**Background**

Operators of oil and chemical plants send people on daily rounds through areas where gas may be present. They want a four-wheeled outdoor inspection robot that makes these rounds alone, with a zoom camera, a thermal camera, lamps, a laser scanner and a gas detector. A small robot maker will build 60 a year. It has a sheet-metal and machine shop, no budget for moulds or casting patterns, and a deburring tumbler that takes only small parts.

**Goals**

- Patrol for 7 hours at 1 m/s on level ground.
- Climb ramps of 20 degrees and kerbs of 100 mm.
- Turn round in an aisle 2 m wide.
- Give a level view from at least 1.1 m above the floor, aim from straight up to straight down, and keep turning sideways without ever unwinding.
- Carry a further 20 kg of sensors on the customer's plate, which has four M6 holes at 72 x 90 mm.
- Slow to 0.5 m/s near obstacles. If it touches one at that speed, it must stop before any hard part hits.
- Let battery and electronics come out as whole units with the cameras left in place.
- Let a dead robot be towed away.

**Constraints**

- Explosive atmospheres: IEC 60079, gas group IIB.
- IP66 for everything that holds electrical parts which water would harm.
- Width at most 1,300 mm, for the plant's gates. Height at most 1,600 mm in any camera position, for low pipework.
- All-up mass at most 400 kg with payload, for the service van's tail lift.
- The plants' charging docks serve 51.2 V batteries. Their two contacts press horizontally, one above the other, 396 and 438 mm above the floor.
- Build cost aim: 60,000 dollars.

---

## What the ramp, the kerb and the aisle ask

I size the drives at the full 400 kg, on tyres 500 mm across.

- **Ramp:** 400 x 9.81 x sin 20° x 0.25 m = 336 N m, or 84 N m a wheel. If the front tyres gave nothing, each rear wheel would need 168.
- **Kerb:** a wheel of 250 mm radius meets a 100 mm kerb with a lever of 200 mm. Lifting half the robot takes 1,962 N x 0.2 m = 392 N m, or 196 at each front wheel without a push from the rear.
- **Turning on the spot:** with a friction of 0.7, 981 N on each tyre, a wheelbase of 600 and a track of 1,010, scrub costs 0.7 x 981 x 300/505 x 0.25 = 102 N m a wheel.

Each wheel therefore needs about 100 N m continuously and 200 for a moment.

## Main choices

| Question | Chosen | Rejected, and why |
|---|---|---|
| Steering | Skid steering, four driven wheels | Steered front wheels: at 35° the rear axle's middle runs on 600/tan 35° = 857 mm, so the outer tyre sweeps a circle of over 2.8 m |
| Explosion protection | Flameproof housings, increased safety for the outer terminals, intrinsically safe circuits for small sensors | Purged housings: they need stored gas for 7 hours and a purge after every opening |
| Housings | Two welded aluminium boxes | Castings need patterns that 60 a year will not repay; a steel lid of the larger box weighs 24 kg against 8 |
| Endless sideways turning | Slip ring | A cable loop has to unwind |
| Holding the cameras' tilt | Worm gear | Spur gears need a brake, as the lamps sit above the axis |

A track longer than the wheelbase keeps the scrub low. The tyres stand only 100 mm apart. There is no suspension: the tyres give the springing, and on uneven ground one wheel may carry little.

## Wheel drives that keep road loads off the gearbox

Each wheel has a 48 V, 750 W servo with a brake, and a 70:1 planetary reducer. The motor's 2.4 N m x 70 x 0.9 gives 151 N m, held to the reducer's 140; the peak is 200. At 3,000 rpm the wheel turns at 43 rpm, or 1.1 m/s.

Two 30207 taper roller bearings carry the axle in an aluminium carrier. A keyed coupling slides over the axle's inner end, so the reducer carries little but torque. In bending, the worst axle section is the hub's keyway, in a 30 mm diameter. A sideways skid of 0.7 x 981 N at 250 mm, plus the wheel load at 24 mm, gives 195 N m. Over 2.28 cm³ that is 86 MPa, or 171 when uneven ground puts the robot on two wheels; 42CrMo4 bears both as steady loads. Its fatigue life isn't shown: the keyway's notch, the drive torque and the axle nut's 50 kN preload have to be worked in before release.

The spacer between the bearings is also the flame path: 46 mm across, with 0.09 mm of radial gap. One ground piece thus sets the bearings' play and stops a flame.

Bought trailer-size wheels and standard servos serve the cost aim better than special hub motors.

## Two boxes that must hold an explosion

The battery lies low between the axles and the control box above it. At 7 bar, the control lid sees 0.7 MPa x 370 x 480 mm = 124 kN. Twenty M8 screws round the rim would leave its middle free to bulge, so four stays tie lid to floor; the battery box has two. Each stay's 64 mm head round a 10.5 mm hole leaves a flame path of 26.75 mm. Flanges are 40 mm wide, and the shop faces them after welding.

All leads plug into flameproof sockets or antenna couplers in the control box's wall, so it need not be opened on the robot. Outside sensors on intrinsically safe circuits share one barrier, whose intrinsically safe terminals an earthed partition keeps apart.

## A head that turns without end

The tilt axis is 1,212 mm above the floor. A welded steel mast carries the head; the sheet column round it is a cover, whose top is clamped between the two. A fixed mast suffices for the height asked, and saves a lift with its seals.

Pan and tilt have a drive each, of one design: a NEMA 17 stepper, a 2:1 belt and a 48-tooth worm wheel, 96:1 in all. At speed, 0.3 N m x 96 x 0.44 gives 12.7 N m, rated 12. The lamps' imbalance is estimated at 7 N m. The worm's lead angle is 4.5°, so at rest it holds without a brake while friction stays above about 0.08. Shaking on the move can free it: that has to be tested, and the stepper kept energised if it creeps. Supply and data pass an 18-way slip ring; pod leads run through the hollow tilt shaft.

## Stopping softly

A foam bumper 1,090 mm wide covers the front tyres but for their outer 27 mm, and gives 70 mm. From 0.5 m/s the robot travels 10 mm before the strip closes, 10 in 20 ms of reaction and 31 at 4 m/s²: 51 mm in all. Braking throws the weight on to the front wheels, so I count their peak torque alone: 2 x 200 N m / 0.25 m = 1,600 N on 400 kg.

Before release, the robot needs a second foam bumper with its own contact strip at the rear, and sensing that stops it short of whatever can pass above or beside the foam at either end, both of which still let the charging bars reach the dock; without them a hard part can hit someone. The model that follows has neither, and both have to be worked out and tested.

## Materials and processes at 60 a year

| Family | Material | Process, and what it asks |
|---|---|---|
| Frame, mast | S235 | Sawn tube and laser-cut plate, welded in a jig; rivet nuts where walls are thin |
| Deck, covers | 5052 | Laser and press brake; too large for the tumbler, so edges are brushed, and the deck's is routed |
| Boxes | 5052 and 6061 | Welded, then flame paths milled |
| Carriers, motor tubes | 6061 | Turned; the carrier's bearing seats open to opposite ends, so its two set-ups must run true to each other |
| Axles, couplings | 42CrMo4 | Turned, keyways milled or broached |
| Head, pods, lamps | 304 | Turned bar and tube, welded, polished; no paint to chip in chemical air |
| Worm wheels | Bronze | Bought, hobbed to order |

## Assembly and service

The frame is welded and coated first. Drive units, built on the bench, bolt in from the sides. The battery box rises in from below and the control box slides in from the front; both are filled and closed beforehand. End plates, mast, lower covers, wings and deck follow, then column, head and pods, and the wheels last.

For service, the robot is raised, the belly pan comes off and the battery drops out, once its four screws are out, its leads are unplugged from the control box and its key switch is out of the front panel. A lift table must bear the box before the first screw is undone, as its two modules alone weigh 24 kg. The control box leaves forwards once the panels and plates at both ends are off, its four screws are out and its leads are unplugged. The head stays on. Two front eyes take a tow, after 24 V on the charging socket's auxiliary pins has lifted the brakes.

## Check against the brief

| Target | Verdict |
|---|---|
| 7 hours | To be tested: 51.2 V x 60 Ah / 7 h allows 439 W on average |
| 1 m/s | Met: 1.1 m/s |
| 20° ramp | Torque met with four wheels pulling: 84 N m each, of 140 rated. If the front tyres slip, up to 168 of 200 peak, for a moment only; grip and heating to be tested |
| 100 mm kerb | To be tested: 196 of 200 N m at the front wheels alone, but they would slip, so the rear ones must push; 136 mm under the lowest screw |
| 2 m aisle | Met by geometry: the bumper's corners sweep 1.78 m about the wheels' middle; real skidding to be tested |
| View | Met: 1.21 m, 90° up and down, endless pan; straight down, the cameras look on to the robot's own deck or column |
| 20 kg payload | Thread pattern met; deck to be load-tested |
| Soft stop from 0.5 m/s | Forwards on level ground, 51 of 70 mm calculated, to be tested; missed down a 20° ramp, in reverse, where there is no bumper, and for obstacles that pass above or beside the foam. The control that slows it to 0.5 m/s isn't shown yet |
| Units out, cameras on | The layout allows it; reach to plugs and screws to be tested |
| Towing | Provided for with both eyes, as an M10 eye bolt is rated at 230 kg and locked tyres slide at 2.8 kN; to be tested |
| IEC 60079, IIB | To be tested and certified; the charging bars are bare, so the plants must confirm that their docks stand where no gas can be |
| IP66 | To be tested for boxes, drives, head, pods, lamps, outer sensors, antennas, switches, charging socket and wiring chamber; the body's covers are vented |
| Width, height | Met: 1,145 mm; 1,432 mm with the lamps at their highest |
| 400 kg | Estimated at 350 + 20 kg; to be weighed |
| Dock | Voltage met: 51.2 V battery. Heights met on unloaded tyres: bars at 396 and 438 mm, but only 16 high, so the tyres' sinking has to be measured and the bars raised to suit. The charging socket's cap stands 57 mm further back than the bars, so the fit to the docks is to be tested |
| 60,000 dollars | Not costed; bought wheels and drives, and parts without moulds or patterns, serve it; a priced parts list has to settle it |

The weak spots are known. From full speed the robot needs about 180 mm to stop, which the bumper alone does not give, so scanner and ultrasonic sensors must slow it first. On steep descents a hard stop could tip it forward, and at 20° the slope leaves only 0.65 of the 4 m/s²: even 0.3 m/s would take 86 mm, more than the foam gives. The controller must hold it there to about 0.2 m/s, which takes 45 mm, until tests say more. The lamps have no counterweight, so their weight loads the tilt drive whenever the pods look up or down.

design.py (build123d, millimetres) builds the pieces and their assembly, and ends with product, the parts list, where each made piece names the folder of its shop programs. Its other words: bodies: what moves as one, the first standing still; joins: how the copies of a body hold; joints: a tree, each at 0 in the pose drawn; couples: gears, screws, belts and cables; rolls: how it runs on the floor; cables: drawn only; order: each copy with the way it comes from, and how far; show: about six seconds of the product at work; along: threaded on before the wire is fixed; carries: the load of its use; yearly: how many are made in a year; spec: the ratings, loads, sizes and flows of such a product; drives: what moves each axis; tools: tool points with their payload; unit: two parts of one bought reducer or screw. Part 1 of 6:

FILE: design.py
"""Four-wheeled explosion-proof inspection robot: skid steering, with a pan-tilt head. x to its right, y forward, z up."""

import math
from functools import cache

from build123d import *


# Stock gauges, and the inside radius of their bends
THIN, COVER, BRACKET, PLATE, HEAVY, WALL, SLAB = 1.52, 2.28, 3.04, 4.76, 7.94, 9.53, 12.7
RACK = 6.35
BEND_R, BRACKET_R, PLATE_R = 2.5, 3.5, 5
BEND = BEND_R + COVER
EDGE_BREAK, WING_BREAK = 0.3, 0.2  # brushed off the cut edges of covers and wings
PITCH = {3: 0.5, 4: 0.7, 5: 0.8, 6: 1, 8: 1.25, 10: 1.5, 12: 1.75, 20: 2.5}
CLEAR = {3: 3.4, 4: 4.5, 5: 5.5, 6: 6.6, 8: 9, 10: 11}
CLINCH = {4: (5.4, 7.9, 2), 5: (6.4, 8.7, 2), 6: (8.7, 11, 4), 8: (10.5, 12.7, 5.5)}  # hole, body, height
RIVET_HOLE, RIVET_SINK, RIVET_NUT_L = 9, 10, 11.8  # rivet nut M6 with a reduced head, sunk flush
FINE = 1.5  # pitch of the glands and the screwed covers
GLAND_M, GLAND_H, POWER_D, CORE_D, SIGNAL_D, CHARGE_D, LEAD_D, WIRE_D = 20, 26, 12, 7, 6, 5, 4, 2.5
BUS_M, BUS_D = 25, 9  # the entry of a battery lead into the control box, and a 25 mm2 core without its sheath
PLUG_STEP, PLUG_H, ENTRY_L = 2, 48, 12  # of the flameproof plugs on the control box; the ring's thread is so much larger than the entry's
COUPLER_L, COAX_THREAD, COAX_PITCH, COAX_L = 22, 11.11, 0.907, 10  # an antenna coupler, and its TNC socket: 7/16-28
# Flame paths, to IEC 60079-1 for group IIB and over 2 litres: 25 long at least, with 0.2 of play on the diameter at most, or five threads and 8 long
# One that turns keeps 0.05 all round: 0.09, less 0.01 for its sleeve's play on the shaft and 0.025 of run-out. 3 of metal stay round every blind hole
FLAME_L, FLAME_GAP, SLEEVE_PLAY = 26, 0.18, 0.02

# Wheels: 135/70 R12 on 12 x 4.00B, four M12 on a 100 circle
TRACK, WHEELBASE, TYRE_D, TYRE_W = 1010, 600, 500, 135
AXLE_Y, AXLE_Z = WHEELBASE / 2, TYRE_D / 2
RIM_D, BEAD_D, RIM_W, RIM_FLANGE, RIM_SEAT = 334, 304, 102, 8, 12
STUD_CIRCLE, PILOT_D, SPOKES = 100, 58, 5
GROOVES, TREAD_BLOCKS, SIPE_SLANT = (-34, -12, 12, 34), 56, 35

# Deck
DECK_W, DECK_REAR, DECK_FRONT, DECK_Z, DECK_R, DECK_EDGE, SKIRT_Z = 684, -512, 596, 550, 50, 4, 527
MID_Y, DECK_L, UNDER_DECK = (DECK_REAR + DECK_FRONT) / 2, DECK_FRONT - DECK_REAR, DECK_Z - PLATE
BAR, BEARER_Y, STAY_X, STAY_L = 20, 392, 64, 108
OPENING_W, OPENING_L, OPENING_Y, LEAD_HOLE_AT = 200, 240, -10, (80, -25)
PAYLOAD_FIX, PAYLOAD_Y = (72, 90), 510  # four M6 for further sensors
ROD_X, ROD_Y, ROD_D, ROD_H, ROD_LEAD = 231, -425, 21, 317, 16
DISC_D, DISC_RIM_D, DISC_Y, TOP_DISC_Y, ANTENNA_THREAD = 150, 162, -386, 232, 15.875

# Frame
TUBE, TUBE_WALL, TUBE_R = 40, 2.5, 5
FRAME_X, FRAME_LOW, FRAME_TOP = 270, 145, UNDER_DECK - BAR
RAIL_X, LOW_Z, TOP_Z = FRAME_X - TUBE / 2, FRAME_LOW + TUBE / 2, FRAME_TOP - TUBE / 2
TOP_HALF, APRON_HALF = 482, 512
LOW_HALF = APRON_HALF - WALL
FLAT_W, FLAT_T, CONTROL_BEARER_Z, RUNNER_W, RUNNER_T = 50, 10, 327, 25, 6
BATTERY_Z, LUG_REACH, CRUSH_D, CRUSH_WALL = 159, 27, 14, 2.5
AXLE_PLATE_W, APRON_LUG_FOOT, BELLY_YS, BELLY_X = 210, 80, (-440, -150, 150, 440), 100

# Rear and front
BAND_PROUD, BAND_MID, BAND_LOW, BAND_OPEN, BAND_FOOT, BAND_LEG = 3, 481, 385, 214, 278, 71
PANEL_PROUD = BAND_PROUD - COVER
PANEL_TOP, PANEL_LOW, PANEL_SCREW_X, PANEL_SCREW_ZS = 524, 298, 118, (377, 417, 457)
BAND_CLIMB, PANEL_CLIMB = (378, 382, 388, 396, 406, 418, 432), (PANEL_LOW, 316, 336, 358, 382, 408, 436)
WINDOW = [(130, 490, 5), (130, 368, 10), (146, 350, 10), (234, 350, 10), (272, 398, 10), (272, 490, 5)]
DOCK_WINDOW_AT, DOCK_SLOT, DOCK_FIX, DOCK_LUG_T, DOCK_DEEP = (121, 507), (140, 16), 176, 1.5, 28
DOCK_STUDS = [(DOCK_WINDOW_AT[0] + s * DOCK_FIX / 2, DOCK_WINDOW_AT[1]) for s in (-1, 1)]
BAND_STUDS = [(-250, DOCK_WINDOW_AT[1]), (-90, DOCK_WINDOW_AT[1]), *DOCK_STUDS]
CONTACT_W, CONTACT_H, CONTACT_T, CONTACT_Z, CONTACT_FIX = 146, 116, 8, 422, (124, 100)
STRIP_L, STRIP_W, STRIP_ZS, STRIP_SCREWS = 128, 16, (396, 438), 108
RING_LUG_T, RING_LUG_L, BARREL_D = 1, 16, 6  # DIN 46234 6-6
FEED_D, FEED_HOLE, FEED_PROUD = 12, 12.3, 2  # the copper sleeve between a bar and its lug
CONICAL_D, CONICAL_T, CONICAL_FREE, CONICAL_SET, LUG_WASHER = 14, 1.5, 2, 1.8, (6.4, 17, 3)  # DIN 6796 M6, free and at 3.5 kN, on a DIN 7349 M6
APRON_TOP, APRON_SCREW_X, APRON_SCREW_Z, APRON_LEG, NOSE_LEG = 318, 204, 214, 29, 112
VENTS, VENT_PITCH, VENT_W, VENT_H, VENT_Z = 20, 16, 5, 46, 215
BAFFLE_XS, BAFFLE_Z = (-128, -80, 80, 128), 253
SOCKET_AT, SOCKET_FIX, SOCKET_THREAD, START_AT, STOP_AT, BUTTON_HOLE = (-185, 416), 68, 70, (160, 446), (203, 440), 22.3
GUARD_GAP, GUARD_T = 10, 5
GUARD_POSTS = [(142, 385), (214, 385), (138, 458), (226, 464)]
PLATE_LOW, PLATE_TOP, PLATE_SCREW_ZS = 322, 484, (340, 465)
BRACKET_X, BRACKET_FOOT_X, BRACKET_FOOT_ZS = 103, 84, (385, 449)
CHAMBER_X, CHAMBER_D, CHAMBER_H, CHAMBER_Z, CHAMBER_LIP, CHAMBER_XS = 224, 51, 116, 408, 18, (-210, -105, 0, 105, 210)
GASKET_T, GASKET_SET, EDGE_GROMMET, HOOD_GROMMET = 3, 2, (10, 7, 14), (25, 19, 31)  # a grommet's hole, bore and flange
HEADLAMP_X, HEADLAMP_Z, SONAR_X, SONAR_Z, MAIN_SWITCH_Z, EDGE_LEAD_Z, TOW_Z = 175, 415, 35, 415, 452, 278, 266
BUMPER_HALF, BUMPER_GAP, BOLT_WINDOW, EDGE_D, EDGE_H, EDGE_LIP, EDGE_XS = 545, 20, 18, 90, 60, 3, (-450, -140, 140, 450)

# Sides
SHIELD_Y, SHIELD_X, SHIELD_LOW, SHIELD_KNEE, SHIELD_PEAK, SHIELD_LIP = 440, 415, 156, 398, (362, 490), 32
SHIELD_BOLT_ZS, SHIELD_BOLT_Y, SIDE_LOW, SIDE_DROP = (228, 290, 338), 422, 200, 20
WING_ROOT, WING_RISE, WING_SCREW_XS = 348, 5, (290, 315)
WING = [(FRAME_X + 2, -438), (356, -438), (514, -346, 4), (510, -225, 15), (445, -178, 15), (364, -165, 10), (364, -20, 30), (450, 226, 60), (424, 385, 30), (364, 522), (FRAME_X + 2, 522)]
WING_SKIRT_X, WING_SKIRT_DROP, WING_SKIRT_HALF = 466, 44, 175

# Column and hood
COLUMN_Y, COLUMN_W, COLUMN_D, COLUMN_H, COLUMN_R, LEAN = -165, 268, 164, 460, 12, 8
OVERHANG_Z, OVERHANG_Y, COLUMN_LIP, LIP_SCREW_X = 382, 481, 21, 146
LIP_SCREW_SS, LIP_SCREW_YS = (50, 216, 382), (270, 450)
HOOD_FRONT, HOOD_H, HOOD_SCREW_X, SCANNER_Y, GAS_Y = 360, 280, 105, 255, 250
MAST, MAST_WALL, MAST_TOP_Y, FOOT_L, FOOT_Y, FOOT_BOLTS, MAST_CAP = 80, 3, 14, 160, -70, 110, 184

# Head; its heights count from the column's top
HEAD_Y, HEAD_Z, TILT_H, TILT_POSE = 8, DECK_Z + COLUMN_H, 202, -4
BASE_D, BASE_T, NECK_D, BASE_H, BASE_CIRCLE = 178, 8, 140, 26, 162
RING_D, RING_Z, RING_T, RING_CIRCLE = 186, 28, 8, 171
HEAD_D, HEAD_WALL, CROWN_D, CROWN_BORE, CROWN_Z, CROWN_H, LID_T, LID_CIRCLE = 154, 5, 158, 132, 323, 23, 8, 145
BOSS_D, BOSS_X, BOSS_L = 66, 66, 36
POD_X, POD_D, POD_BACK, POD_FRONT, POD_WALL = 178, 120, -112, 122, 4
LAMP_H, LAMP_D, LAMP_BACK, LAMP_FRONT, LAMP_CAP_T = 158, 102, -39, 59, 4
CAP_T, BEZEL_T, GLASS_D, GLASS_T, APERTURE = 8, 10, 84, 8, 72
POD_NECK_D, POD_NECK_L, POD_NECK_X, POST_D, LAMP_POST_D, LAMP_POST_Z, LAMP_POST_IN, POST_ZS, SHADE_H = 56, 27, 103, 12, 16, 9, 3.5, (-69, 85), 85
LAMP_POST_WALL, LED_SEAT, LED_STEM_D, LED_L, LED_FOOT, WINDOW_THREAD, WINDOW_RING_L = 3, 7, 52, 75, 6, 87, 10

UP, DOWN, RIGHT, LEFT, AHEAD, BACK = (0, 0, 1), (0, 0, -1), (1, 0, 0), (-1, 0, 0), (0, 1, 0), (0, -1, 0)
SIDES = (-1, 1)
ON_FLOOR = (Align.CENTER, Align.CENTER, Align.MIN)
SIN, COS, TAN = (f(math.radians(LEAN)) for f in (math.sin, math.cos, math.tan))
LEANING = Plane((0, 0, 0), x_dir=RIGHT, z_dir=(0, SIN, COS))

# Wheel drive; z runs outward from the carrier's seat on the axle plate
DRIVE_X, HUB_FACE = FRAME_X + SLAB, 235
RIM_OFFSET = DRIVE_X + HUB_FACE - TRACK / 2
CARRIER_D, CARRIER_T, CARRIER_CIRCLE, CARRIER_SPIGOT, CARRIER_END, NOSE_D = 188, 14, 166, 140, 209, 94
TUBE_THREAD, MOTOR_TUBE_D, MOTOR_TUBE_STOCK, MOTOR_TUBE_BORE, TUBE_SEAT, TUBE_END, MOTOR_CAP_T, MOTOR_CAP_CIRCLE, MOTOR_GLAND_Y = 124, 128, 102, 104, -1, -228, 12, 116, 22
MOTOR_ROOM_D, MOTOR_ROOM_L, MOTOR_CAP_BORE = 112, 120, 95  # the tube is bored out for the flanges of motor and reducer
END_WASHER = (21, 50, 6)  # DIN 6340 M20
SPIGOT_END, TUBE_THREAD_L, TUBE_LOCK_Z = -11, 13, -6
REDUCER_SEAT, REDUCER_CIRCLE, REDUCER_PILOT, MOTOR_SEAT, MOTOR_CIRCLE, MOTOR_L, WHEEL_RATIO = 40, 108, 80, -62, 90, 150, 70
TAPER_BORE, TAPER_D, TAPER_T, TAPER_B, TAPER_C, TAPER_SHOULDER, CAGE_ROOM = 35, 72, 18.25, 17, 15, 64, 3  # 30207, with its abutment sizes Da and Ca
TIGHT_IN_STEEL, TIGHT_IN_ALLOY = 0.02, 0.06  # of the outer rings in their seats: N7 and R7
INNER_CONE, OUTER_CONE, FLAME_D, SEAL_D, SEAL_W = 124, 198, 46, 50, 8
REDUCER_SHAFT, STUB_D, STUB_END, COUPLING_D, COUPLING_Z, COUPLING_L, HUB_BORE, HUB_D, HUB_T, HUB_END = 22, 30, 84, 50, 49, 69, 30, 134, 14, 243
SERVO_KEY, REDUCER_KEY, STUB_KEY, HUB_KEY = (6, 6, 25, 3.5, 20), (6, 6, 28, 3.5, 65), (8, 7, 32, 4, 101.5), (8, 7, 40, 4, 218.5)  # DIN 6885: width, height, length, depth in the shaft, middle

# Flameproof enclosures: inside width, length and wall height
BATTERY_BOX, CONTROL_BOX = (380, 320, 125), (370, 480, 96)
# Stays tie floor and lid together, so that both bear a blast of 7 bar
BOX_STAYS = {BATTERY_BOX: [(0, s * 50) for s in SIDES], CONTROL_BOX: [(a * 80, b * 70) for a in SIDES for b in SIDES]}
BOX_STAY_D, BOX_STAY_THREAD, BONDED_T, LID_BOLT_PITCH = 30, (-3, -12.5), 1.5, 90
STAY_HEAD_D, STAY_HEAD_T, STAY_FLARE, STAY_SEAT_D, STAY_SEAT, STAY_HOLE = 64, 12, 6, 32, 0.5, 10.5  # the head's land is 26.75 wide
RACK_THREAD, RACK_DRILLED = 7, 8.6  # flat-bottomed, with 4.1 of floor under them
BOX_R, FLAME_PATH, FLANGE_T, BOX_LID_T, EAR_X, EAR_Y, GLAND_Z = 16, 40, 12, 12, 110, 54, 72
SEAL_LINE, SEAL_CORD, SEAL_GROOVE_W, SEAL_GROOVE_H = 7, 3, 4, 2.3
END_GLAND_XS, SIDE_GLAND_Y, SIDE_SENSOR_Y, BATTERY_GLANDS_AT = range(-135, 136, 45), -45, -100, [(0, 66), (20, 98), (-20, 98)]
BATTERY_RACK_SCREWS, CONTROL_RACK_SCREWS = (58, 136), (332, 440)
MODULE_X, MODULE_W, MODULE_L, MODULE_H, MODULE_SCREWS, TAP_SOCKET_Z = 112, 140, 296, 104, (90, 282), 72
SAFETY_BOARD, HEAD_BOARD, BOARD_T, BOARD_INSET, BOARD_GAP = (160, 100), (90, 70), 1.6, 4, 5
# Units on the racks: width, length, height and places
CONTROL_UNITS = {"Servo drive": (76, 120, 30, [(-138, -150), (-74, 158), (138, -150), (138, 150)]), "Computer": (140, 130, 40, [(-26, -154)]), "Network unit": (100, 50, 28, [(18, 113)]),
                 "Navigation unit": (100, 56, 28, [(18, 191)]), "Converter": (70, 110, 30, [(-141, 0)]), "Distribution block": (60, 110, 26, [(145, 0)]), "Charge diode": (26, 70, 24, [(97, 0)]),
                 "Charge contactor": (48, 76, 44, [(72, -150)]), "Sensor barrier": (36, 100, 36, [(-158, 140)]), "Head fuse": (20, 50, 24, [(-93, 0)])}
# The barrier's Ex ia end and the socket of its lead have a corner of the box to themselves; the partition comes within 1 of walls, lid and barrier (IEC 60079-11: 1.5)
BARRIER_ROWS, BARRIER_ROW_W, PARTITION_X, PARTITION_Y, PARTITION_GAP, PARTITION_FOOT, PARTITION_SCREW_YS = 82, 14, -116, 150, 1, 20, (168, 220)
BATTERY_UNITS = {"Battery manager": (70, 62, 50, [(0, 108)]), "Main fuse": (30, 36, 30, [(0, 0)]), "Main contactor": (54, 54, 50, [(0, -108)])}
JUNCTION, JUNCTION_Z, TERMINALS, LUG_T = (30, 150, 24), 342, (30, 70, 22), 3
# Terminals of the safety board: supply, buttons, barrier, drives, CAN, head motors, headlamps, charge contactor, charger's voltage
SAFETY_TERMINALS = [(-63, -42), (-30, -42), (-38, 42), (26, 42), (16, -42), (60, 42), (34, -42), (73, 5), (60, -42)]
# Sockets of the head board: slip ring, pan motor, tilt motor, home sensor, encoder, both pods
HEAD_SOCKETS = [(-27, -27), (3, -6), (27, -6), (-31, 8), (-31, 17), (-20, 29.5), (-3, 29.5)]
HEAD_DRIVERS, PAD = [(3, -20), (27, -20)], 10  # the stepper drivers, each over a thermal pad

# Inside the head
SPINDLE_Z, SPINDLE_FLANGE, SPINDLE_CIRCLE, SPINDLE_D, SPINDLE_BORE, PAN_BEARING_D, PAN_BEARING_W, PAN_BEARING_ZS = 18, 90, 74, 40, 14, 62, 12, (38, 78)
HUB_TOP, HUB_BOSS, HEAD_SEAT, HOME_X, HOME_H, HOME_SCREW_XS, SLIP_CIRCLE, SLIP_FLANGE = 90, 132, 145, -40, 13, (-38, -48), 35, 2.4
CUP_D, CUP_BORE, CUP_H, CUP_THREAD, CUP_HOLE = 58, 42, 50, 50, 60  # the chamber under the slip ring, and the holes that it hangs in
ROTOR_D, ROTOR_TOP, ROTOR_FLATS, ROTOR_FLAT_L = 8, 42, 7, 7  # the shaft of the slip ring's rotor, measured from its flange
DRIVE_TUBE_D, DRIVE_TUBE_BORE, DRIVE_TUBE_L, DRIVE_FLATS, DRIVE_FLAT_L, DRIVE_COLLAR, DRIVE_PLAY = 12, 6.6, 85, 9.6, 2.7, 3, 0.4
DRIVE_SOCKET_D, DRIVE_SOCKET_FLATS, DRIVE_SOCKET_L, DRIVE_LAP, DRIVE_MOUTHS = ROTOR_D + 0.4, ROTOR_FLATS + 0.2, 8, 6, (9.6, 7.6)  # the last: countersinks at its foot and top
ARM_W, ARM_SLOT_L, ARM_EYE_D, ARM_EYE_Y, ARM_LEG_X, ARM_LEG_Y, ARM_TAB_Y, ARM_FOOT_R = 24, 22, 13, 14, -42, 36, -30, 68  # the arm that takes the drive tube round
ARM_SCREWS, ARM_PINS, ARM_PIN_HOLE = [(0, 60), (-30, 52)], [(7, 62), (-37, 50)], 2.4  # between the pan hub's pockets
PIN_D, PIN_L, PIN_WALL, PIN_SLIT, PIN_DEPTH = 2, 10, 0.4, 0.24, 6  # ISO 8752
SHAFT_D, SHAFT_BORE, SHAFT_HALF, TILT_BEARING_D, TILT_BEARING_W, TILT_BEARING_X, TILT_SHIM, BOSS_NOSE_D = 25, 12, 148, 47, 12, 80, 1, 32
TILT_WHEEL_X, NECK_SCREW, NECK_NOSE_D, O_CORD, O_GROOVE, COVER_O_Z = -7, 8, 36, 2, 2.7, 2
DOG_D, DOG_L, DOG_FLOOR = 5.5, 4, 10  # the point of an ISO 4028 M8, and the radius at which it bottoms in a shaft
DOG_SLOT_L = 7.5  # the spindle's seat is a slot, as the stack of bearings and spacer sets the pan wheel's height
WHEEL_DOG_L, NECK_DOG_L, STOP_DOG_L, TILT_RANGE, TILT_STOP = 14, 16, 30, 90, 95
SHELF_Z, SHELF_D, SHELF_SHIM, SHELF_FIX, LUG_EDGE = 300, 131, 0.5, (14, 119), 54
NECK_O_X, ENCODER_GAP, AFTER_WELDING = 118, 1.5, 0.5  # the last is left in seats that are milled once welded
NECK_RELIEF_D, NECK_RELIEF_L, NECK_RAMP, NECK_TURN = 27, 12.5, 2, 45  # the neck's screws stand so many degrees to each side of its underside
# Worm drive, alike for pan and tilt: the wheel's middle is the origin, the worm lies along y
MODULE, TEETH, WORM_PD, WORM_L, WHEEL_W, WHEEL_HUB_D, PRESSURE, BACKLASH = 1.25, 48, 16, 28, 12, 44, 20, 0.12
WORM_X, WORM_LEAD = (MODULE * TEETH + WORM_PD) / 2, math.pi * MODULE
BLOCK_Z, BLOCK_W, BLOCK_FOOT, CHEEK_IN, CHEEK_OUT, BLOCK_HALF, BLOCK_SCREWS, PLATE_SCREW_Z, PLATE_SCREW_PITCH = -24, 26, 6, 21, 28, 43, (17, 75), 19, 14
JOURNAL_D, WORM_BEARING_D, WORM_BEARING_W, WORM_BEARING_LIP = 8, 19, 6, 1.5  # F698
NEMA, NEMA_L, NEMA_PITCH, NEMA_PILOT = 42.3, 60, 31, 22  # NEMA 17
PULLEY_TEETH, BELT_PITCH, PULLEY_Y, PULLEY_SCREW_Z, BELT_SPAN = (16, 32), 3, 34.5, 12, 48.9  # 3GT belt of 57 teeth: 59 N at peak torque, of 120 allowed
READER_X, READER_PITCH, ENCODER_SCREW_Z = 49, 28, 11
SLED_W, SLED_H, SLED_BACK, SLED_FRONT, SLED_SCREWS, CAMERA_Z, CAMERA_L, CAMERA_SCREWS, LED_SCREWS = 30, 24, -64, 91, 16, 53, 58, 36, 36
# The bushing that grips the slip ring's leads
STRAIN_RELIEF_BUSH_HOLE = 11.1  # panel hole, diameter
STRAIN_RELIEF_BUSH_FLATS = 10  # panel hole, across its two flats
STRAIN_RELIEF_BUSH_PANEL = 2.4  # thickest panel; the thinnest is 0.8
STRAIN_RELIEF_BUSH_HEAD = 14.1  # head, largest width
STRAIN_RELIEF_BUSH_HEAD_T = 6.0  # head stands out from the panel
STRAIN_RELIEF_BUSH_LENGTH = 15  # length in all
STRAIN_RELIEF_BUSH_CORD_W = 6  # cord width
STRAIN_RELIEF_BUSH_CORD_H = 6  # cord height; equal to the width if round


def facing(way, x=0, y=0, z=0):
    """A place whose z axis points that way."""
    return Location(Plane((x, y, z), x_dir=AHEAD if way[0] else RIGHT, z_dir=way))


def around(count, circle, z=0, start=0, way=UP):
    """Places on a bolt circle."""
    turns = [math.radians(start + 360 * k / count) for k in range(count)]
    return [facing(way, circle / 2 * math.cos(a), circle / 2 * math.sin(a), z) for a in turns]


def outline(plane, points):
    """A polygon; a third figure rounds that corner, or chamfers it if negative."""
    with BuildSketch(plane) as sketch:
        Polygon(*[p[:2] for p in points], align=None)
        for u, v, size in (p for p in points if len(p) > 2):
            corner = sketch.vertices().sort_by_distance((u, v, 0))[0]
            fillet(corner, size) if size > 0 else chamfer(corner, -size)
    return sketch.sketch


def section(*points):
    """Half the section of a round piece, as (diameter, z, corner)."""
    return outline(Plane.XZ, [(d / 2, *rest) for d, *rest in points])


def folded(plane, points, gauge=COVER, radius=BEND_R):
    """The section of a bent sheet that lies to the left of a line of points; a third figure is that bend's inside radius."""
    ways = [(Vector(*b[:2]) - Vector(*a[:2])).normalized() for a, b in zip(points, points[1:])]
    near, far = [], []
    for p, before, after in zip(points, [ways[0], *ways], [*ways, ways[-1]]):
        shift = Vector(0, 0, gauge).cross(before + after) / (1 + before.dot(after))
        turn, inside = before.cross(after).Z, p[2] if len(p) > 2 else radius
        radii = [(), ()] if abs(turn) < 1e-6 else [(inside + gauge,), (inside,)][:: 1 if turn > 0 else -1]
        near.append((*p[:2], *radii[0]))
        far.append((p[0] + shift.X, p[1] + shift.Y, *radii[1]))
    return outline(plane, near + far[::-1])


def mirrored(points):
    """The points, then their images across the middle."""
    return [*points, *[(-u, *rest) for u, *rest in points[::-1]]]


def cut_edges(cover, gauge=COVER):
    """The rims of a sheet's outline and openings, on both its faces; round holes lie under heads and are left out."""
    normals = {}
    for face in cover.faces():
        for edge in face.edges():
            normals.setdefault(edge, []).append(face.normal_at(edge @ 0.5))
    return ShapeList(edge for edge, pair in normals.items() if pair[0].dot(pair[-1]) < 0.5 and edge.length > 1.2 * gauge and not edge.is_closed)


def box_section(plane, size=TUBE, wall=TUBE_WALL):
    with BuildSketch(plane) as sketch:
        RectangleRounded(size, size, wall + TUBE_R - TUBE_WALL)
        RectangleRounded(size - 2 * wall, size - 2 * wall, TUBE_R - TUBE_WALL, mode=Mode.SUBTRACT)
    return sketch.sketch


class Drilled(BasePartObject):
    """A hole into the face at each place; a blind one ends in the drill's point."""

    def __init__(self, d, depth, blind=False):
        tip = depth + (0.3 * d if blind else 0)
        super().__init__(Solid.revolve(section((0, 1), (d, 1), (d, -depth), (0, -tip)).face(), 360, Axis.Z), mode=Mode.SUBTRACT)


class Tapped(BasePartObject):
    """A blind thread, drawn at its major diameter, with the tap drill's hole running on under it."""

    def __init__(self, m, depth):
        core, floor = round(m - PITCH[m], 1), depth + 2 * PITCH[m]
        super().__init__(Solid.revolve(section((0, 1), (m, 1), (m, -depth), (core, -depth), (core, -floor), (0, -floor - 0.3 * core)).face(), 360, Axis.Z), mode=Mode.SUBTRACT)


class Countersunk(BasePartObject):
    """A clearance hole for an ISO 10642 head, or the seat of a rivet nut."""

    def __init__(self, m, depth, rivet_nut=False):
        head, hole = (RIVET_SINK, RIVET_HOLE) if rivet_nut else (2.24 * m, CLEAR[m])
        super().__init__(Solid.revolve(section((0, 1), (head + 2, 1), (hole, (hole - head) / 2), (hole, -depth), (0, -depth)).face(), 360, Axis.Z), mode=Mode.SUBTRACT)


def on_face(points, y=0):
    """Places on a face that looks backward, as (x, z)."""
    return [facing(BACK, x, y, z) for x, z in points]


# ---------------------------------------------------------------- Deck

ROD_PLACES = [(s * ROD_X, ROD_Y) for s in SIDES]
HOOD_FOOT_PLACES = [(s * HOOD_SCREW_X, HOOD_FRONT + 12) for s in SIDES]
GAS_PLACES = [(s * 68, GAS_Y) for s in SIDES]
PAYLOAD_PLACES = [(a * PAYLOAD_FIX[0] / 2, PAYLOAD_Y + b * PAYLOAD_FIX[1] / 2) for a in SIDES for b in SIDES]
BAR_Z = UNDER_DECK - BAR / 2


def make_deck():
    with BuildPart() as deck:
        with BuildSketch():
            with Locations((0, MID_Y)):
                RectangleRounded(DECK_W, DECK_L, DECK_R)
        extrude(amount=-PLATE)
        fillet(deck.edges().group_by(Axis.Z)[-1], DECK_EDGE)
        with BuildSketch():
            with Locations((0, OPENING_Y)):
                RectangleRounded(OPENING_W, OPENING_L, 10)
        extrude(amount=-PLATE, mode=Mode.SUBTRACT)
        with Locations(*ROD_PLACES, (0, DISC_Y)):
            Drilled(16.5, PLATE)
        with Locations(*HOOD_FOOT_PLACES, *GAS_PLACES):
            Drilled(CLINCH[5][0], PLATE)
        with Locations(*PAYLOAD_PLACES):
            Drilled(CLINCH[6][0], PLATE)
    return deck.part


SKIRT_SCREWS = [*on_face([(s * STAY_X, BAR_Z) for s in SIDES]), *[facing((s, 0, 0), s * DECK_W / 2, DECK_L / 2 - BEARER_Y, BAR_Z) for s in SIDES]]


def make_deck_skirt():
    with BuildPart() as skirt:
        extrude(folded(Plane.XY.offset(SKIRT_Z), mirrored([(-DECK_W / 2, DECK_L / 2 - 0.2), (-DECK_W / 2, 0, DECK_R - COVER)])), UNDER_DECK - SKIRT_Z)
        with Locations(*SKIRT_SCREWS):
            Drilled(CLEAR[5], COVER)
        chamfer(cut_edges(skirt.part).group_by(Axis.Z)[0], EDGE_BREAK)
    return skirt.part


# ---------------------------------------------------------------- Rear and front covers; y = 0 on the outer face

PANEL_SCREWS = [(s * PANEL_SCREW_X, z) for s in SIDES for z in PANEL_SCREW_ZS]
CONTACT_SCREWS = [(a * CONTACT_FIX[0] / 2, CONTACT_Z + b * CONTACT_FIX[1] / 2) for a in SIDES for b in SIDES]
STRIP_BOLTS = [(s * STRIP_SCREWS / 2, z) for z in STRIP_ZS for s in SIDES]
FED_BOLTS = [(s * STRIP_SCREWS / 2, z) for s, z in zip(SIDES, STRIP_ZS)]
APRON_SCREWS, BAFFLE_SCREWS, TOW_EYES = [(s * APRON_SCREW_X, APRON_SCREW_Z) for s in SIDES], [(x, BAFFLE_Z) for x in BAFFLE_XS], [(s * APRON_SCREW_X, TOW_Z) for s in SIDES]
HEADLAMPS, SONARS = [(s * HEADLAMP_X, HEADLAMP_Z) for s in SIDES], [(s * SONAR_X, SONAR_Z) for s in SIDES]


def rising_corners(half, radius, heights):
    """What is cut from under both rolled corners of a cover: its edge climbs through these heights, square to the sheet. It is brushed like the rest, and drawn without the break"""
    climb = []
    for k, top in enumerate(heights):
        way = Vector(BACK).rotate(Axis.Z, 90 * k / (len(heights) - 1))
        climb.append(outline(Plane((half - radius, radius, 0), x_dir=way, z_dir=way.cross(Vector(UP))), [(radius - 6, 280), (radius + 4, 280), (radius + 4, top), (radius - 6, top)]))
    with BuildPart() as corners:
        loft(climb)
        extrude(outline(Plane.YZ.offset(half), [(radius, 280), (90, 280), (90, heights[-1]), (radius, heights[-1])]), 5, both=True)
        mirror(about=Plane.YZ)
    return corners.part


def make_front_band():
    half, radius = DECK_W / 2 + BAND_PROUD, DECK_R + BAND_PROUD
    with BuildPart() as band:
        extrude(folded(Plane.XY.offset(BAND_LOW), mirrored([(-half, BAND_LEG), (-half, 0, radius - COVER)])), SKIRT_Z - BAND_LOW)
        extrude(outline(Plane.XZ, mirrored([(BAND_OPEN, BAND_MID, 25), (BAND_FOOT, BAND_LOW, 22), (half, BAND_LOW), (half, BAND_LOW - 5)])), 5, both=True, mode=Mode.SUBTRACT)
        chamfer(cut_edges(band.part), EDGE_BREAK)
        add(rising_corners(half, radius, BAND_CLIMB), mode=Mode.SUBTRACT)
    return band.part


def dock_slot():
    """The docking sensor looks through it."""
    with BuildSketch(Plane.XZ) as sketch:
        with Locations(DOCK_WINDOW_AT):
            RectangleRounded(*DOCK_SLOT, 3)
    return sketch.sketch


def make_band():
    with BuildPart() as band:
        add(make_front_band())
        extrude(dock_slot(), 5, both=True, mode=Mode.SUBTRACT)
    return band.part


def panel_blank():
    """The navy panel behind a band."""
    half, radius = DECK_W / 2 + PANEL_PROUD, DECK_R + PANEL_PROUD
    with BuildPart() as panel:
        extrude(folded(Plane.XY.offset(PANEL_LOW), mirrored([(-half, BAND_LEG - 4), (-half, 0, radius - COVER)])), PANEL_TOP - PANEL_LOW)
        chamfer(cut_edges(panel.part), EDGE_BREAK)
        add(rising_corners(half, radius, PANEL_CLIMB), mode=Mode.SUBTRACT)
        with Locations(*on_face(PANEL_SCREWS)):
            Drilled(CLEAR[5], COVER)
        with Locations(*on_face(BAND_STUDS)):
            Drilled(6.2, COVER)
    return panel.part


def make_rear_panel():
    with BuildPart() as panel:
        add(panel_blank())
        for side in SIDES:
            extrude(outline(Plane.XZ, [(side * x, z, r) for x, z, r in WINDOW]), 5, both=True, mode=Mode.SUBTRACT)
        chamfer(cut_edges(panel.part).filter_by_position(Axis.X, -BAND_FOOT, BAND_FOOT), EDGE_BREAK)
        with BuildSketch(Plane.XZ):
            with Locations((0, sum(STRIP_ZS) / 2)):
                RectangleRounded(STRIP_L + 6, 68, 8)  # keeps the panel clear of the live bolts
        extrude(amount=5, both=True, mode=Mode.SUBTRACT)
        extrude(dock_slot(), 5, both=True, mode=Mode.SUBTRACT)
        with Locations(*on_face(CONTACT_SCREWS)):
            Drilled(CLEAR[4], COVER)
    return panel.part


def make_front_panel():
    with BuildPart() as panel:
        add(panel_blank())
        with Locations(*on_face(HEADLAMPS)):
            Drilled(50.5, COVER)
        with Locations(*on_face(SONARS)):
            Drilled(18.5, COVER)
        with Locations(*on_face([(0, MAIN_SWITCH_Z)])):
            Drilled(BUTTON_HOLE, COVER)
    return panel.part


def make_apron(leg=APRON_LEG, safety_edge=False):
    half = FRAME_X + COVER
    with BuildPart() as apron:
        extrude(folded(Plane.XY.offset(FRAME_LOW), mirrored([(-half, leg), (-half, 0)])), APRON_TOP - FRAME_LOW)
        with BuildSketch(Plane.XZ):
            with Locations((0, VENT_Z)):
                with GridLocations(VENT_PITCH, 0, VENTS, 1):
                    SlotOverall(VENT_H, VENT_W, rotation=90)
        extrude(amount=5, both=True, mode=Mode.SUBTRACT)
        with Locations(*on_face(APRON_SCREWS)):
            Drilled(CLEAR[10], COVER)
        with Locations(*on_face(BAFFLE_SCREWS)):
            Drilled(CLEAR[4], COVER)
        if safety_edge:
            with Locations(*on_face(TOW_EYES)):
                Drilled(CLEAR[10], COVER)
            with Locations(*on_face([(0, EDGE_LEAD_Z)])):
                Drilled(EDGE_GROMMET[0], COVER)
        chamfer(cut_edges(apron.part), EDGE_BREAK)
    return apron.part


def make_rear_apron():
    return make_apron()


def make_front_apron():
    return make_apron(NOSE_LEG, safety_edge=True)


EDGE_SEATS = [facing(DOWN, x, 0, -TUBE / 2) for x in EDGE_XS]


def make_bumper_beam():
    """Carries the safety edge ahead of body and tyres; its bolts go in through the front wall."""
    with BuildPart() as beam:
        extrude(box_section(Plane.YZ), BUMPER_HALF, both=True)
        chamfer(beam.faces().filter_by(Axis.X).edges(), EDGE_BREAK)
        with Locations(*EDGE_SEATS):
            Countersunk(6, TUBE_WALL, rivet_nut=True)
        for d, y in ((BOLT_WINDOW, -TUBE / 2), (CLEAR[10], TUBE / 2 - TUBE_WALL)):
            with Locations(*on_face([(x, 0) for x, _ in APRON_SCREWS], y)):
                Drilled(d, TUBE_WALL)
    return beam.part


def make_contact_plate():
    with BuildPart() as plate:
        Box(CONTACT_W, CONTACT_H, CONTACT_T, align=ON_FLOOR)
        for x, z in STRIP_BOLTS:
            with Locations((x, z - CONTACT_Z, CONTACT_T)):
                Drilled(FEED_HOLE if (x, z) in FED_BOLTS else CLEAR[6], CONTACT_T)
        with Locations(*[facing(DOWN, x, z - CONTACT_Z) for x, z in CONTACT_SCREWS], *[Pos(0, z - CONTACT_Z, CONTACT_T) for z in STRIP_ZS]):
            Drilled(5, 5.2, blind=True)  # for M4 inserts
    return plate.part


def make_contact_bar():
    with BuildPart() as bar:
        with BuildSketch():
            RectangleRounded(STRIP_L, STRIP_W, 3)
            with GridLocations(STRIP_SCREWS, 0, 2, 1):
                Circle(CLEAR[6] / 2, mode=Mode.SUBTRACT)
            Circle(CLEAR[4] / 2, mode=Mode.SUBTRACT)
        extrude(amount=PLATE)
    return bar.part


def make_feed_sleeve():
    """Stands loose in the laminate and proud of it: current and contact pressure pass from bar to lug through copper alone."""
    length = CONTACT_T + FEED_PROUD
    with BuildPart() as sleeve:
        revolve(section((CLEAR[6], 0), (FEED_D, 0, -0.4), (FEED_D, length, -0.4), (CLEAR[6], length)), Axis.Z)
    return sleeve.part


# ---------------------------------------------------------------- Sides

def make_shield(side):
    """Closes one end of a side cover; y = 0 on its inner face."""
    lip_low, lip_top = SHIELD_BOLT_ZS[0] - 14, SHIELD_KNEE - 8
    inner, outer = FRAME_X + BEND, SHIELD_X - BEND
    with BuildPart() as shield:
        extrude(outline(Plane.XZ, [(inner, SHIELD_LOW), (outer, SHIELD_LOW, 52), (outer, SHIELD_KNEE + 8), (*SHIELD_PEAK, 5), (330, SHIELD_PEAK[1]), (330, TOP_Z + 12), (inner, TOP_Z + 12)]), COVER)
        extrude(folded(Plane.XY.offset(SHIELD_LOW), [(FRAME_X, SHIELD_LIP), (FRAME_X, -COVER), (inner + 5, -COVER)]), TOP_Z + 12 - SHIELD_LOW)
        extrude(folded(Plane.XY.offset(lip_low), [(outer - 5, -COVER), (SHIELD_X, -COVER), (SHIELD_X, SHIELD_LIP)]), lip_top - lip_low)
        with Locations(*[facing(LEFT, FRAME_X, SHIELD_Y - SHIELD_BOLT_Y, z) for z in (LOW_Z, TOP_Z)]):
            Drilled(CLEAR[6], COVER)
        with Locations(*[facing(RIGHT, SHIELD_X, SHIELD_Y - SHIELD_BOLT_Y, z) for z in SHIELD_BOLT_ZS]):
            Drilled(CLINCH[8][0], COVER)
        chamfer([edge for edge in cut_edges(shield.part) if round(edge.center().Z) not in (lip_low, lip_top)], EDGE_BREAK)  # the outer lip's ends are drawn square
        if side < 0:
            mirror(about=Plane.YZ, mode=Mode.REPLACE)
    return shield.part


def make_right_shield():
    return make_shield(1)


def make_left_shield():
    return make_shield(-1)


SIDE_BOLTS = [facing(RIGHT, SHIELD_X + COVER, s * SHIELD_BOLT_Y, z) for s in SIDES for z in SHIELD_BOLT_ZS]


def make_side_cover():
    peak_x, peak_z = SHIELD_PEAK
    with BuildPart() as cover:
        extrude(folded(Plane.XZ, [(SHIELD_X + COVER, SIDE_LOW), (SHIELD_X + COVER, SHIELD_KNEE), (peak_x, peak_z), (FRAME_X + 16, peak_z)]), SHIELD_Y - 1, both=True)
        with BuildSketch(Plane.YZ.offset(SHIELD_X)):
            with Locations(*[(s * AXLE_Y, AXLE_Z + SIDE_DROP - 50) for s in SIDES]):
                SlotCenterToCenter(100, HUB_D + 6, rotation=90)  # lowered, it comes off over the hubs
        extrude(amount=5, both=True, mode=Mode.SUBTRACT)
        with Locations(*SIDE_BOLTS):
            Drilled(CLEAR[8], COVER)
        chamfer(cut_edges(cover.part), EDGE_BREAK)
    return cover.part


BEARER_YS = [MID_Y + k * BEARER_Y for k in (-1, 0, 1)]


def make_fender(side):
    """Rear and front wing in one; z = 0 on top of its root."""
    with BuildPart() as fender:
        extrude(folded(Plane.XZ, [(FRAME_X, -PLATE), (WING_ROOT, -PLATE), (WING_ROOT + 200, 200 * math.tan(math.radians(WING_RISE)) - PLATE)], PLATE, PLATE_R), DECK_FRONT, both=True)
        extrude(outline(Plane.XY, WING), 30, both=True, mode=Mode.INTERSECT)
        with Locations(*[(x, y) for x in WING_SCREW_XS for y in BEARER_YS]):
            Drilled(CLEAR[5], PLATE)
        chamfer(cut_edges(fender.part, PLATE), WING_BREAK)
        if side < 0:
            mirror(about=Plane.YZ, mode=Mode.REPLACE)
    return fender.part


def make_right_fender():
    return make_fender(1)


def make_left_fender():
    return make_fender(-1)


def make_fender_skirt():
    """Slopes down between the tyres; z = 0 on top of its root."""
    slope = math.atan2(WING_SKIRT_DROP, WING_SKIRT_X - WING_ROOT)
    run = math.hypot(WING_SKIRT_DROP, WING_SKIRT_X - WING_ROOT)
    face = Plane((WING_ROOT, 0, -COVER), x_dir=(math.cos(slope), 0, -math.sin(slope)), z_dir=(math.sin(slope), 0, math.cos(slope)))
    with BuildPart() as skirt:
        extrude(folded(Plane.XZ, [(WING_ROOT - 24, -COVER), (WING_ROOT, -COVER), (WING_SKIRT_X, -COVER - WING_SKIRT_DROP)]), WING_SKIRT_HALF, both=True)
        for s in SIDES:
            extrude(outline(face, [(run - 45, s * WING_SKIRT_HALF), (run + 1, s * (WING_SKIRT_HALF - 55)), (run + 1, s * WING_SKIRT_HALF)]), 5, both=True, mode=Mode.SUBTRACT)
        chamfer(cut_edges(skirt.part), EDGE_BREAK)
    return skirt.part


# ---------------------------------------------------------------- Column; the origin is the foot of its rear face

def column_front(z, depth=COLUMN_D):
    return depth / COS + z * TAN


LIP_SCREWS = [*[LEANING.location * facing(BACK, s * LIP_SCREW_X, COLUMN_D - COVER, up) for s in SIDES for up in LIP_SCREW_SS],
              *[facing(UP, s * LIP_SCREW_X, y, OVERHANG_Z + COVER) for s in SIDES for y in LIP_SCREW_YS]]
HOOD_LIP_SCREWS = [LEANING.location * facing(AHEAD, s * HOOD_SCREW_X, COLUMN_D + 2 * COVER, HOOD_H / COS + COLUMN_D * TAN + 14) for s in SIDES]


def make_column_shell():
    half, top, edge = COLUMN_W / 2, COLUMN_H - COVER, COLUMN_D - BEND
    with BuildPart() as lips:
        for s in SIDES:
            lip = [(s * (half + COLUMN_LIP), COLUMN_D), (s * (half - COVER), COLUMN_D), (s * (half - COVER), edge - 5)]
            extrude(folded(LEANING.offset(26), lip[::s]), 376, dir=LEANING.z_dir)
        chamfer(cut_edges(lips.part), EDGE_BREAK)
    with BuildPart() as shell:
        extrude(folded(LEANING, mirrored([(-half, edge), (-half, 0, COLUMN_R)])), 600, both=True)
        extrude(outline(Plane.YZ, [(-20, 1), (OVERHANG_Y, 1), (OVERHANG_Y, top), (-20, top)]), COLUMN_W, both=True, mode=Mode.INTERSECT)
        add(lips.part)
        with Locations(*LIP_SCREWS[:2 * len(LIP_SCREW_SS)]):
            Drilled(CLEAR[4], COVER)
    return shell.part

def make_cheek(side):
    """One side of the overhang, welded to the shell and dressed flush."""
    half, low, top, edge, nose = COLUMN_W / 2, OVERHANG_Z + BEND, COLUMN_H - COVER, COLUMN_D - BEND, OVERHANG_Y - COVER
    lip_start = column_front(OVERHANG_Z) + 28
    with BuildPart() as lip:
        extrude(folded(Plane.XZ.offset(-lip_start), [(half - COVER, low + 5), (half - COVER, OVERHANG_Z), (half + COLUMN_LIP, OVERHANG_Z)]), lip_start - nose + 2)
        chamfer(cut_edges(lip.part), EDGE_BREAK)
    with BuildPart() as cheek:
        extrude(outline(Plane.YZ.offset(half - COVER), [(column_front(low, edge), low), (nose, low), (nose, top, 3), (column_front(top, edge), top)]), COVER)
        add(lip.part)
        with Locations(*LIP_SCREWS[-2:]):
            Drilled(CLEAR[4], COVER)
        if side < 0:
            mirror(about=Plane.YZ, mode=Mode.REPLACE)
    return cheek.part


def make_right_cheek():
    return make_cheek(1)


def make_left_cheek():
    return make_cheek(-1)


def make_column_top():
    rear = (COLUMN_H - COVER) * TAN
    with BuildPart() as top:
        extrude(folded(Plane.YZ, [(OVERHANG_Y, OVERHANG_Z + 0.3), (OVERHANG_Y, COLUMN_H), (rear, COLUMN_H)]), COLUMN_W / 2, both=True)
        fillet(top.edges().filter_by(Axis.Z).group_by(Axis.Y)[0], COLUMN_R + COVER)
        with Locations((0, HEAD_Y - COLUMN_Y, COLUMN_H)):
            Drilled(CUP_HOLE, COVER)
            with Locations(*around(6, BASE_CIRCLE)):
                Drilled(CLEAR[8], COVER)
        with Locations((0, TOP_DISC_Y - COLUMN_Y, COLUMN_H)):
            Drilled(16.5, COVER)
        chamfer([edge for edge in cut_edges(top.part) if min(COLUMN_H - edge.center().Z, OVERHANG_Y - edge.center().Y) < COVER / 2], EDGE_BREAK)  # its inner edges are welded
    return top.part


def make_column_cover():
    foot = LEANING.from_local_coords((0, COLUMN_D, 24.5))
    with BuildPart() as cover:
        extrude(folded(Plane.YZ, [(OVERHANG_Y, OVERHANG_Z), (column_front(OVERHANG_Z), OVERHANG_Z), (foot.Y, foot.Z)]), COLUMN_W / 2 + COLUMN_LIP, both=True)
        with Locations(*[p * Pos(0, 0, -COVER) for p in LIP_SCREWS + HOOD_LIP_SCREWS]):
            Drilled(CLINCH[4][0], COVER)
        chamfer(cut_edges(cover.part), EDGE_BREAK)
    return cover.part


SCANNER_FIX = [(a * 36, b * 36) for a in SIDES for b in SIDES]
SCANNER_SCREWS = [(x, SCANNER_Y + y) for x, y in SCANNER_FIX]


def hood_rear(z):
    """Where the column's cover lies at that height."""
    return COLUMN_Y + column_front(z, COLUMN_D + COVER)


def make_hood():
    """Front and top of the navy box ahead of the column; z = 0 on the deck."""
    lip = [(hood_rear(z) + COVER / COS, z) for z in (HOOD_H, HOOD_H + 23)]
    with BuildPart() as hood:
        extrude(folded(Plane.YZ, [(HOOD_FRONT + 21, COVER), (HOOD_FRONT, COVER), (HOOD_FRONT, HOOD_H), *lip]), COLUMN_W / 2 - COVER, both=True)
        with BuildSketch(Plane.XZ.offset(-HOOD_FRONT)):
            with Locations((0, 110)):
                with GridLocations(0, VENT_PITCH, 1, 8):
                    SlotOverall(150, VENT_W)  # lets the air reach the gas detector
        extrude(amount=COVER, mode=Mode.SUBTRACT)
        with Locations(*[(x, y, COVER) for x, y in HOOD_FOOT_PLACES], *[(x, y, HOOD_H) for x, y in SCANNER_SCREWS]):
            Drilled(CLEAR[5], COVER)
        with Locations((0, SCANNER_Y, HOOD_H)):
            Drilled(HOOD_GROMMET[0], COVER)
        with Locations(*[Pos(0, COLUMN_Y) * p for p in HOOD_LIP_SCREWS]):
            Drilled(CLEAR[4], COVER)
        chamfer(cut_edges(hood.part).filter_by_position(Axis.X, -HOOD_SCREW_X, HOOD_SCREW_X), EDGE_BREAK)  # its side edges are welded
    return hood.part


def make_hood_side():
    with BuildPart() as side:
        extrude(outline(Plane.YZ, [(hood_rear(0) + 0.5, 0), (HOOD_FRONT, 0), (HOOD_FRONT, HOOD_H, BEND), (hood_rear(HOOD_H) + 0.5, HOOD_H)]), COVER / 2, both=True)
        chamfer(cut_edges(side.part), EDGE_BREAK)
    return side.part


# ---------------------------------------------------------------- Wheels and outside fittings, bought

def make_tyre():
    half, bead = TYRE_W / 2, RIM_W / 2
    side = [(bead - 9, BEAD_D / 2), (bead, BEAD_D / 2), (bead, RIM_D / 2 + 1), (half - 1, 188, 25), (half, 214, 50), (half - 13, 243, 18)]
    crown = lambda u: AXLE_Z - max(abs(u) - 10, 0) ** 2 / 280
    tread = [p for x in GROOVES[::-1] for p in ((x + 2.5, crown(x + 2.5)), (x + 1.5, AXLE_Z - 7), (x - 1.5, AXLE_Z - 7), (x - 2.5, crown(x - 2.5)))]
    lining = [(bead - 9, RIM_D / 2 + 4), (half - 8, 192), (half - 8, 214), (half - 22, 233)]
    flip = lambda points: [(-u, *rest) for u, *rest in points]
    with BuildPart() as tyre:
        revolve(outline(Plane.XZ, [(r, u, *rest) for u, r, *rest in [*side, *tread, *flip(side)[::-1], *flip(lining), *lining[::-1]]]), Axis.Z)
        with Locations(*[Rot(0, 0, 360 * (k + (s > 0) / 2) / TREAD_BLOCKS) * Pos(AXLE_Z - 6, 0, s * 53) * Rot(s * 12, s * -24, 0) for s in SIDES for k in range(TREAD_BLOCKS)]):
            Box(10, 3, 26, mode=Mode.SUBTRACT)
        with Locations(*[Rot(0, 0, 360 * (k + 0.5 - s / 4) / TREAD_BLOCKS) * Pos(AXLE_Z, 0, s * sum(GROOVES[2:]) / 2) * Rot(SIPE_SLANT, 0, 0) for s in SIDES for k in range(TREAD_BLOCKS)]):
            Box(10, 2, 26, mode=Mode.SUBTRACT)  # sipes across the two inner ribs
    return tyre.part


def make_rim():
    """z = 0 on the hub's face."""
    out, back, face = RIM_W / 2 - RIM_OFFSET, -RIM_W / 2 - RIM_OFFSET, RIM_W / 2 - RIM_OFFSET + RIM_FLANGE
    with BuildPart() as rim:
        with BuildSketch(Plane.XY.offset(face)):
            with PolarLocations(0, SPOKES, start_angle=20):
                for s in SIDES:
                    Polygon((40, s * 17), (92, s * 11), (148, s * 36), (150, s * 25), (100, 0), (40, 0), align=None)
        extrude(amount=-face)
        revolve(section((0, 0), (136, 0), (200, 18), (298, 22), (298, face - 4), (220, face - 2), (130, 32), (0, 30)), Axis.Z, mode=Mode.INTERSECT)
        revolve(section((0, 0), (136, 0), (136, 27, 5), (0, 27)), Axis.Z)
        revolve(section((RIM_D, face, 3), (RIM_D, out), (BEAD_D, out), (BEAD_D, out - 22), (276, out - 30), (276, out - 54), (BEAD_D, out - 70), (BEAD_D, back), (RIM_D, back), (RIM_D, back - RIM_FLANGE, 3),
                        (BEAD_D + 12, back - RIM_FLANGE), (BEAD_D - 10, back + 2), (BEAD_D - 10, out - 72), (266, out - 56), (266, out - 28), (BEAD_D - 14, out - 18), (BEAD_D - 10, out), (BEAD_D + 12, face)), Axis.Z)
        Hole(PILOT_D / 2)
        with Locations(*around(4, STUD_CIRCLE, RIM_SEAT)):
            Hole(6.5)
            Cylinder(14.5, 40, align=ON_FLOOR, mode=Mode.SUBTRACT)
    return rim.part


def make_centre_cap():
    with BuildPart() as cap:
        revolve(section((PILOT_D, 18), (PILOT_D, 45, 7), (0, 47), (0, 44.5), (PILOT_D - 5, 42.5, 5), (PILOT_D - 5, 18)), Axis.Z)
    return cap.part


def make_disc_antenna():
    with BuildPart() as antenna:
        revolve(section((7, -15), (ANTENNA_THREAD, -15), (ANTENNA_THREAD, 0), (46, 0), (46, 8), (DISC_D - 10, 13), (DISC_RIM_D, 13, 3), (DISC_RIM_D, 22, 3), (DISC_D, 22), (DISC_D, 27, 4), (90, 33, 200), (0, 34), (0, -3), (7, -3)), Axis.Z)
    return antenna.part


def make_rod_base():
    """Its lead is crimped into an elbow under the nut, 3 clear of the frame."""
    with BuildPart() as base:
        revolve(section((0, -22), (13, -22, -1), (13, -10), (ANTENNA_THREAD, -10), (ANTENNA_THREAD, 0), (29, 0), (29, 3, -1), (17, 3), (17, 14), (20, 14), (20, 34, -1), (18, 34), (18, 40), (20, 40), (20, 66), (0, 66)), Axis.Z)
        with Locations(facing(AHEAD, 0, 6.5, -ROD_LEAD)):
            Drilled(SIGNAL_D, 6.5)
    return base.part


def make_rod_antenna():
    with BuildPart() as rod:
        revolve(section((0, 66), (ROD_D - 1, 66), (ROD_D, ROD_H - 18), (ROD_D + 2, ROD_H - 18), (ROD_D + 2, ROD_H, 3), (0, ROD_H)), Axis.Z)
    return rod.part


def make_charging_socket():
    with BuildPart() as socket:
        with BuildSketch():
            RectangleRounded(SOCKET_FIX + 16, SOCKET_FIX + 16, 8)
        extrude(amount=8)
        revolve(section((0, -24), (44, -24), (44, 0), (76, 0), (76, 62), (84, 64), (84, 78), (SOCKET_THREAD, 78), (SOCKET_THREAD, 100, -1), (60, 100), (60, 70), (0, 70)), Axis.Z)
        with GridLocations(SOCKET_FIX, SOCKET_FIX, 2, 2):
            Hole(CLEAR[5] / 2, 9)
    return socket.part


def make_socket_cap():
    with BuildPart() as cap:
        revolve(section((SOCKET_THREAD, 78), (84, 78), (96, 80), (96, 102, 4), (78, 104), (76, 124), (74, 137, 3), (0, 138), (0, 102), (SOCKET_THREAD, 102)), Axis.Z)
        with PolarLocations(46, 6):
            with Locations((0, 0, 91)):
                Cylinder(8, 20)  # grips of the coupling ring
        with Locations((0, -40, 130)):
            Box(14, 14, 10)  # tab for its chain
    return cap.part


def make_docking_window():
    with BuildPart() as window:
        Box(164, 28, 1, align=ON_FLOOR)
    return window.part


def make_docking_sensor():
    with BuildPart() as sensor:
        Box(DOCK_SLOT[0] + 8, DOCK_SLOT[1] + 6, DOCK_DEEP, align=ON_FLOOR)
        Box(DOCK_FIX + 14, 14, DOCK_LUG_T, align=ON_FLOOR)
        with GridLocations(DOCK_FIX, 0, 2, 1):
            Hole(CLEAR[4] / 2)
    return sensor.part


def make_sun_shield():
    """z runs along the pod, whose top lies toward -y."""
    radius, turn, leg = 50, math.radians(78), 8
    corner = 14 + (radius + THIN) * math.tan(turn / 2)
    run = corner - 14 + leg
    with BuildPart() as shield:
        extrude(folded(Plane.XY.offset(POD_BACK - 4), mirrored([(-corner - run * math.cos(turn), run * math.sin(turn) - SHADE_H - THIN), (-corner, -SHADE_H - THIN, radius)]), THIN), POD_FRONT - POD_BACK + 16)
        with Locations(*[facing(BACK, 0, -SHADE_H - THIN, z) for z in POST_ZS]):
            Drilled(CLEAR[5], THIN)
        with Locations(facing(BACK, 0, -SHADE_H - THIN, LAMP_POST_Z)):
            Drilled(LAMP_POST_D + 1, THIN)
        chamfer(cut_edges(shield.part, THIN), EDGE_BREAK)
    return shield.part


# ---------------------------------------------------------------- Frame

CROSS_L = 2 * (FRAME_X - TUBE)
FOOT_BOLT_YS = [FOOT_Y + s * FOOT_BOLTS / 2 for s in SIDES]
FOOT_BOLT_PLACES = [(s * RAIL_X, y) for s in SIDES for y in FOOT_BOLT_YS]


def rail_sides(side):
    """Rivet nuts for the shields, in the outer wall."""
    return [facing((side, 0, 0), side * TUBE / 2, e * SHIELD_BOLT_Y - MID_Y) for e in SIDES]


RIVET_SEATS = {
    **{f"{name} lower rail": [*rail_sides(side), *[facing(DOWN, 0, y, -TUBE / 2) for y in BELLY_YS]] for name, side in zip(("Left", "Right"), SIDES)},
    **{f"{name} upper rail": [*rail_sides(side), *[Pos(0, y - MID_Y, TUBE / 2) for y in BEARER_YS]] for name, side in zip(("Left", "Right"), SIDES)},
    "Lower cross": [facing(DOWN, x, 0, -TUBE / 2) for x in (-BELLY_X, 0, BELLY_X)],
    "Upper cross": [Pos(s * STAY_X, 0, TUBE / 2) for s in SIDES],
    "Upright": on_face([(0, z - FRAME_LOW - TUBE) for z in PLATE_SCREW_ZS], -TUBE / 2)}


def frame_tube(name, plane, length, both=True, sleeves=()):
    with BuildPart() as tube:
        extrude(box_section(plane), length, both=both)
        with Locations(*RIVET_SEATS[name]):
            Countersunk(6, TUBE_WALL, rivet_nut=True)
        for y in sleeves:
            with Locations((0, y - MID_Y, TUBE / 2)):
                Drilled(CRUSH_D, TUBE)
    return tube.part


def make_left_lower_rail():
    return frame_tube("Left lower rail", Plane.XZ, LOW_HALF)


def make_right_lower_rail():
    return frame_tube("Right lower rail", Plane.XZ, LOW_HALF)


def make_left_upper_rail():
    return frame_tube("Left upper rail", Plane.XZ, TOP_HALF, sleeves=FOOT_BOLT_YS)


def make_right_upper_rail():
    return frame_tube("Right upper rail", Plane.XZ, TOP_HALF, sleeves=FOOT_BOLT_YS)


def plain_tube(d, wall, length):
    with BuildPart() as tube:
        with BuildSketch():
            Circle(d / 2)
            Circle(d / 2 - wall, mode=Mode.SUBTRACT)
        extrude(amount=length)
    return tube.part


def make_crush_sleeve():
    """Welded through a rail, so that a mast bolt clamps solid steel."""
    return plain_tube(CRUSH_D, CRUSH_WALL, TUBE)


def make_lower_cross():
    return frame_tube("Lower cross", Plane.YZ, CROSS_L / 2)


def make_upper_cross():
    return frame_tube("Upper cross", Plane.YZ, CROSS_L / 2)


def make_upright():
    return frame_tube("Upright", Plane.XY, FRAME_TOP - FRAME_LOW - 2 * TUBE, both=False)


def make_axle_plate():
    low, top = FRAME_LOW + 5 - AXLE_Z, TOP_Z - AXLE_Z
    with BuildPart() as plate:
        extrude(outline(Plane.XY, mirrored([(AXLE_PLATE_W / 2, low, 6), (AXLE_PLATE_W / 2, 95, 20), (70, top, 6)])), -SLAB)
        extrude(outline(Plane.XY, mirrored([(66, 112, 12), (44, top - 42, 12)])), -SLAB, mode=Mode.SUBTRACT)
        Drilled(CARRIER_SPIGOT, SLAB)
        with Locations(*around(6, CARRIER_CIRCLE)):
            Drilled(10, SLAB)
    return plate.part


def make_battery_lug():
    """The battery box hangs under four of these, and comes out downward. The origin is its thread."""
    root = FRAME_X - TUBE - BATTERY_BOX[1] / 2 - EAR_Y
    with BuildPart() as lug:
        extrude(outline(Plane.XY, mirrored([(FLAT_W / 2, root), (FLAT_W / 2, root - LUG_REACH, 8)])), SLAB)
        with Locations((0, 0, SLAB)):
            Drilled(10, SLAB)
    return lug.part
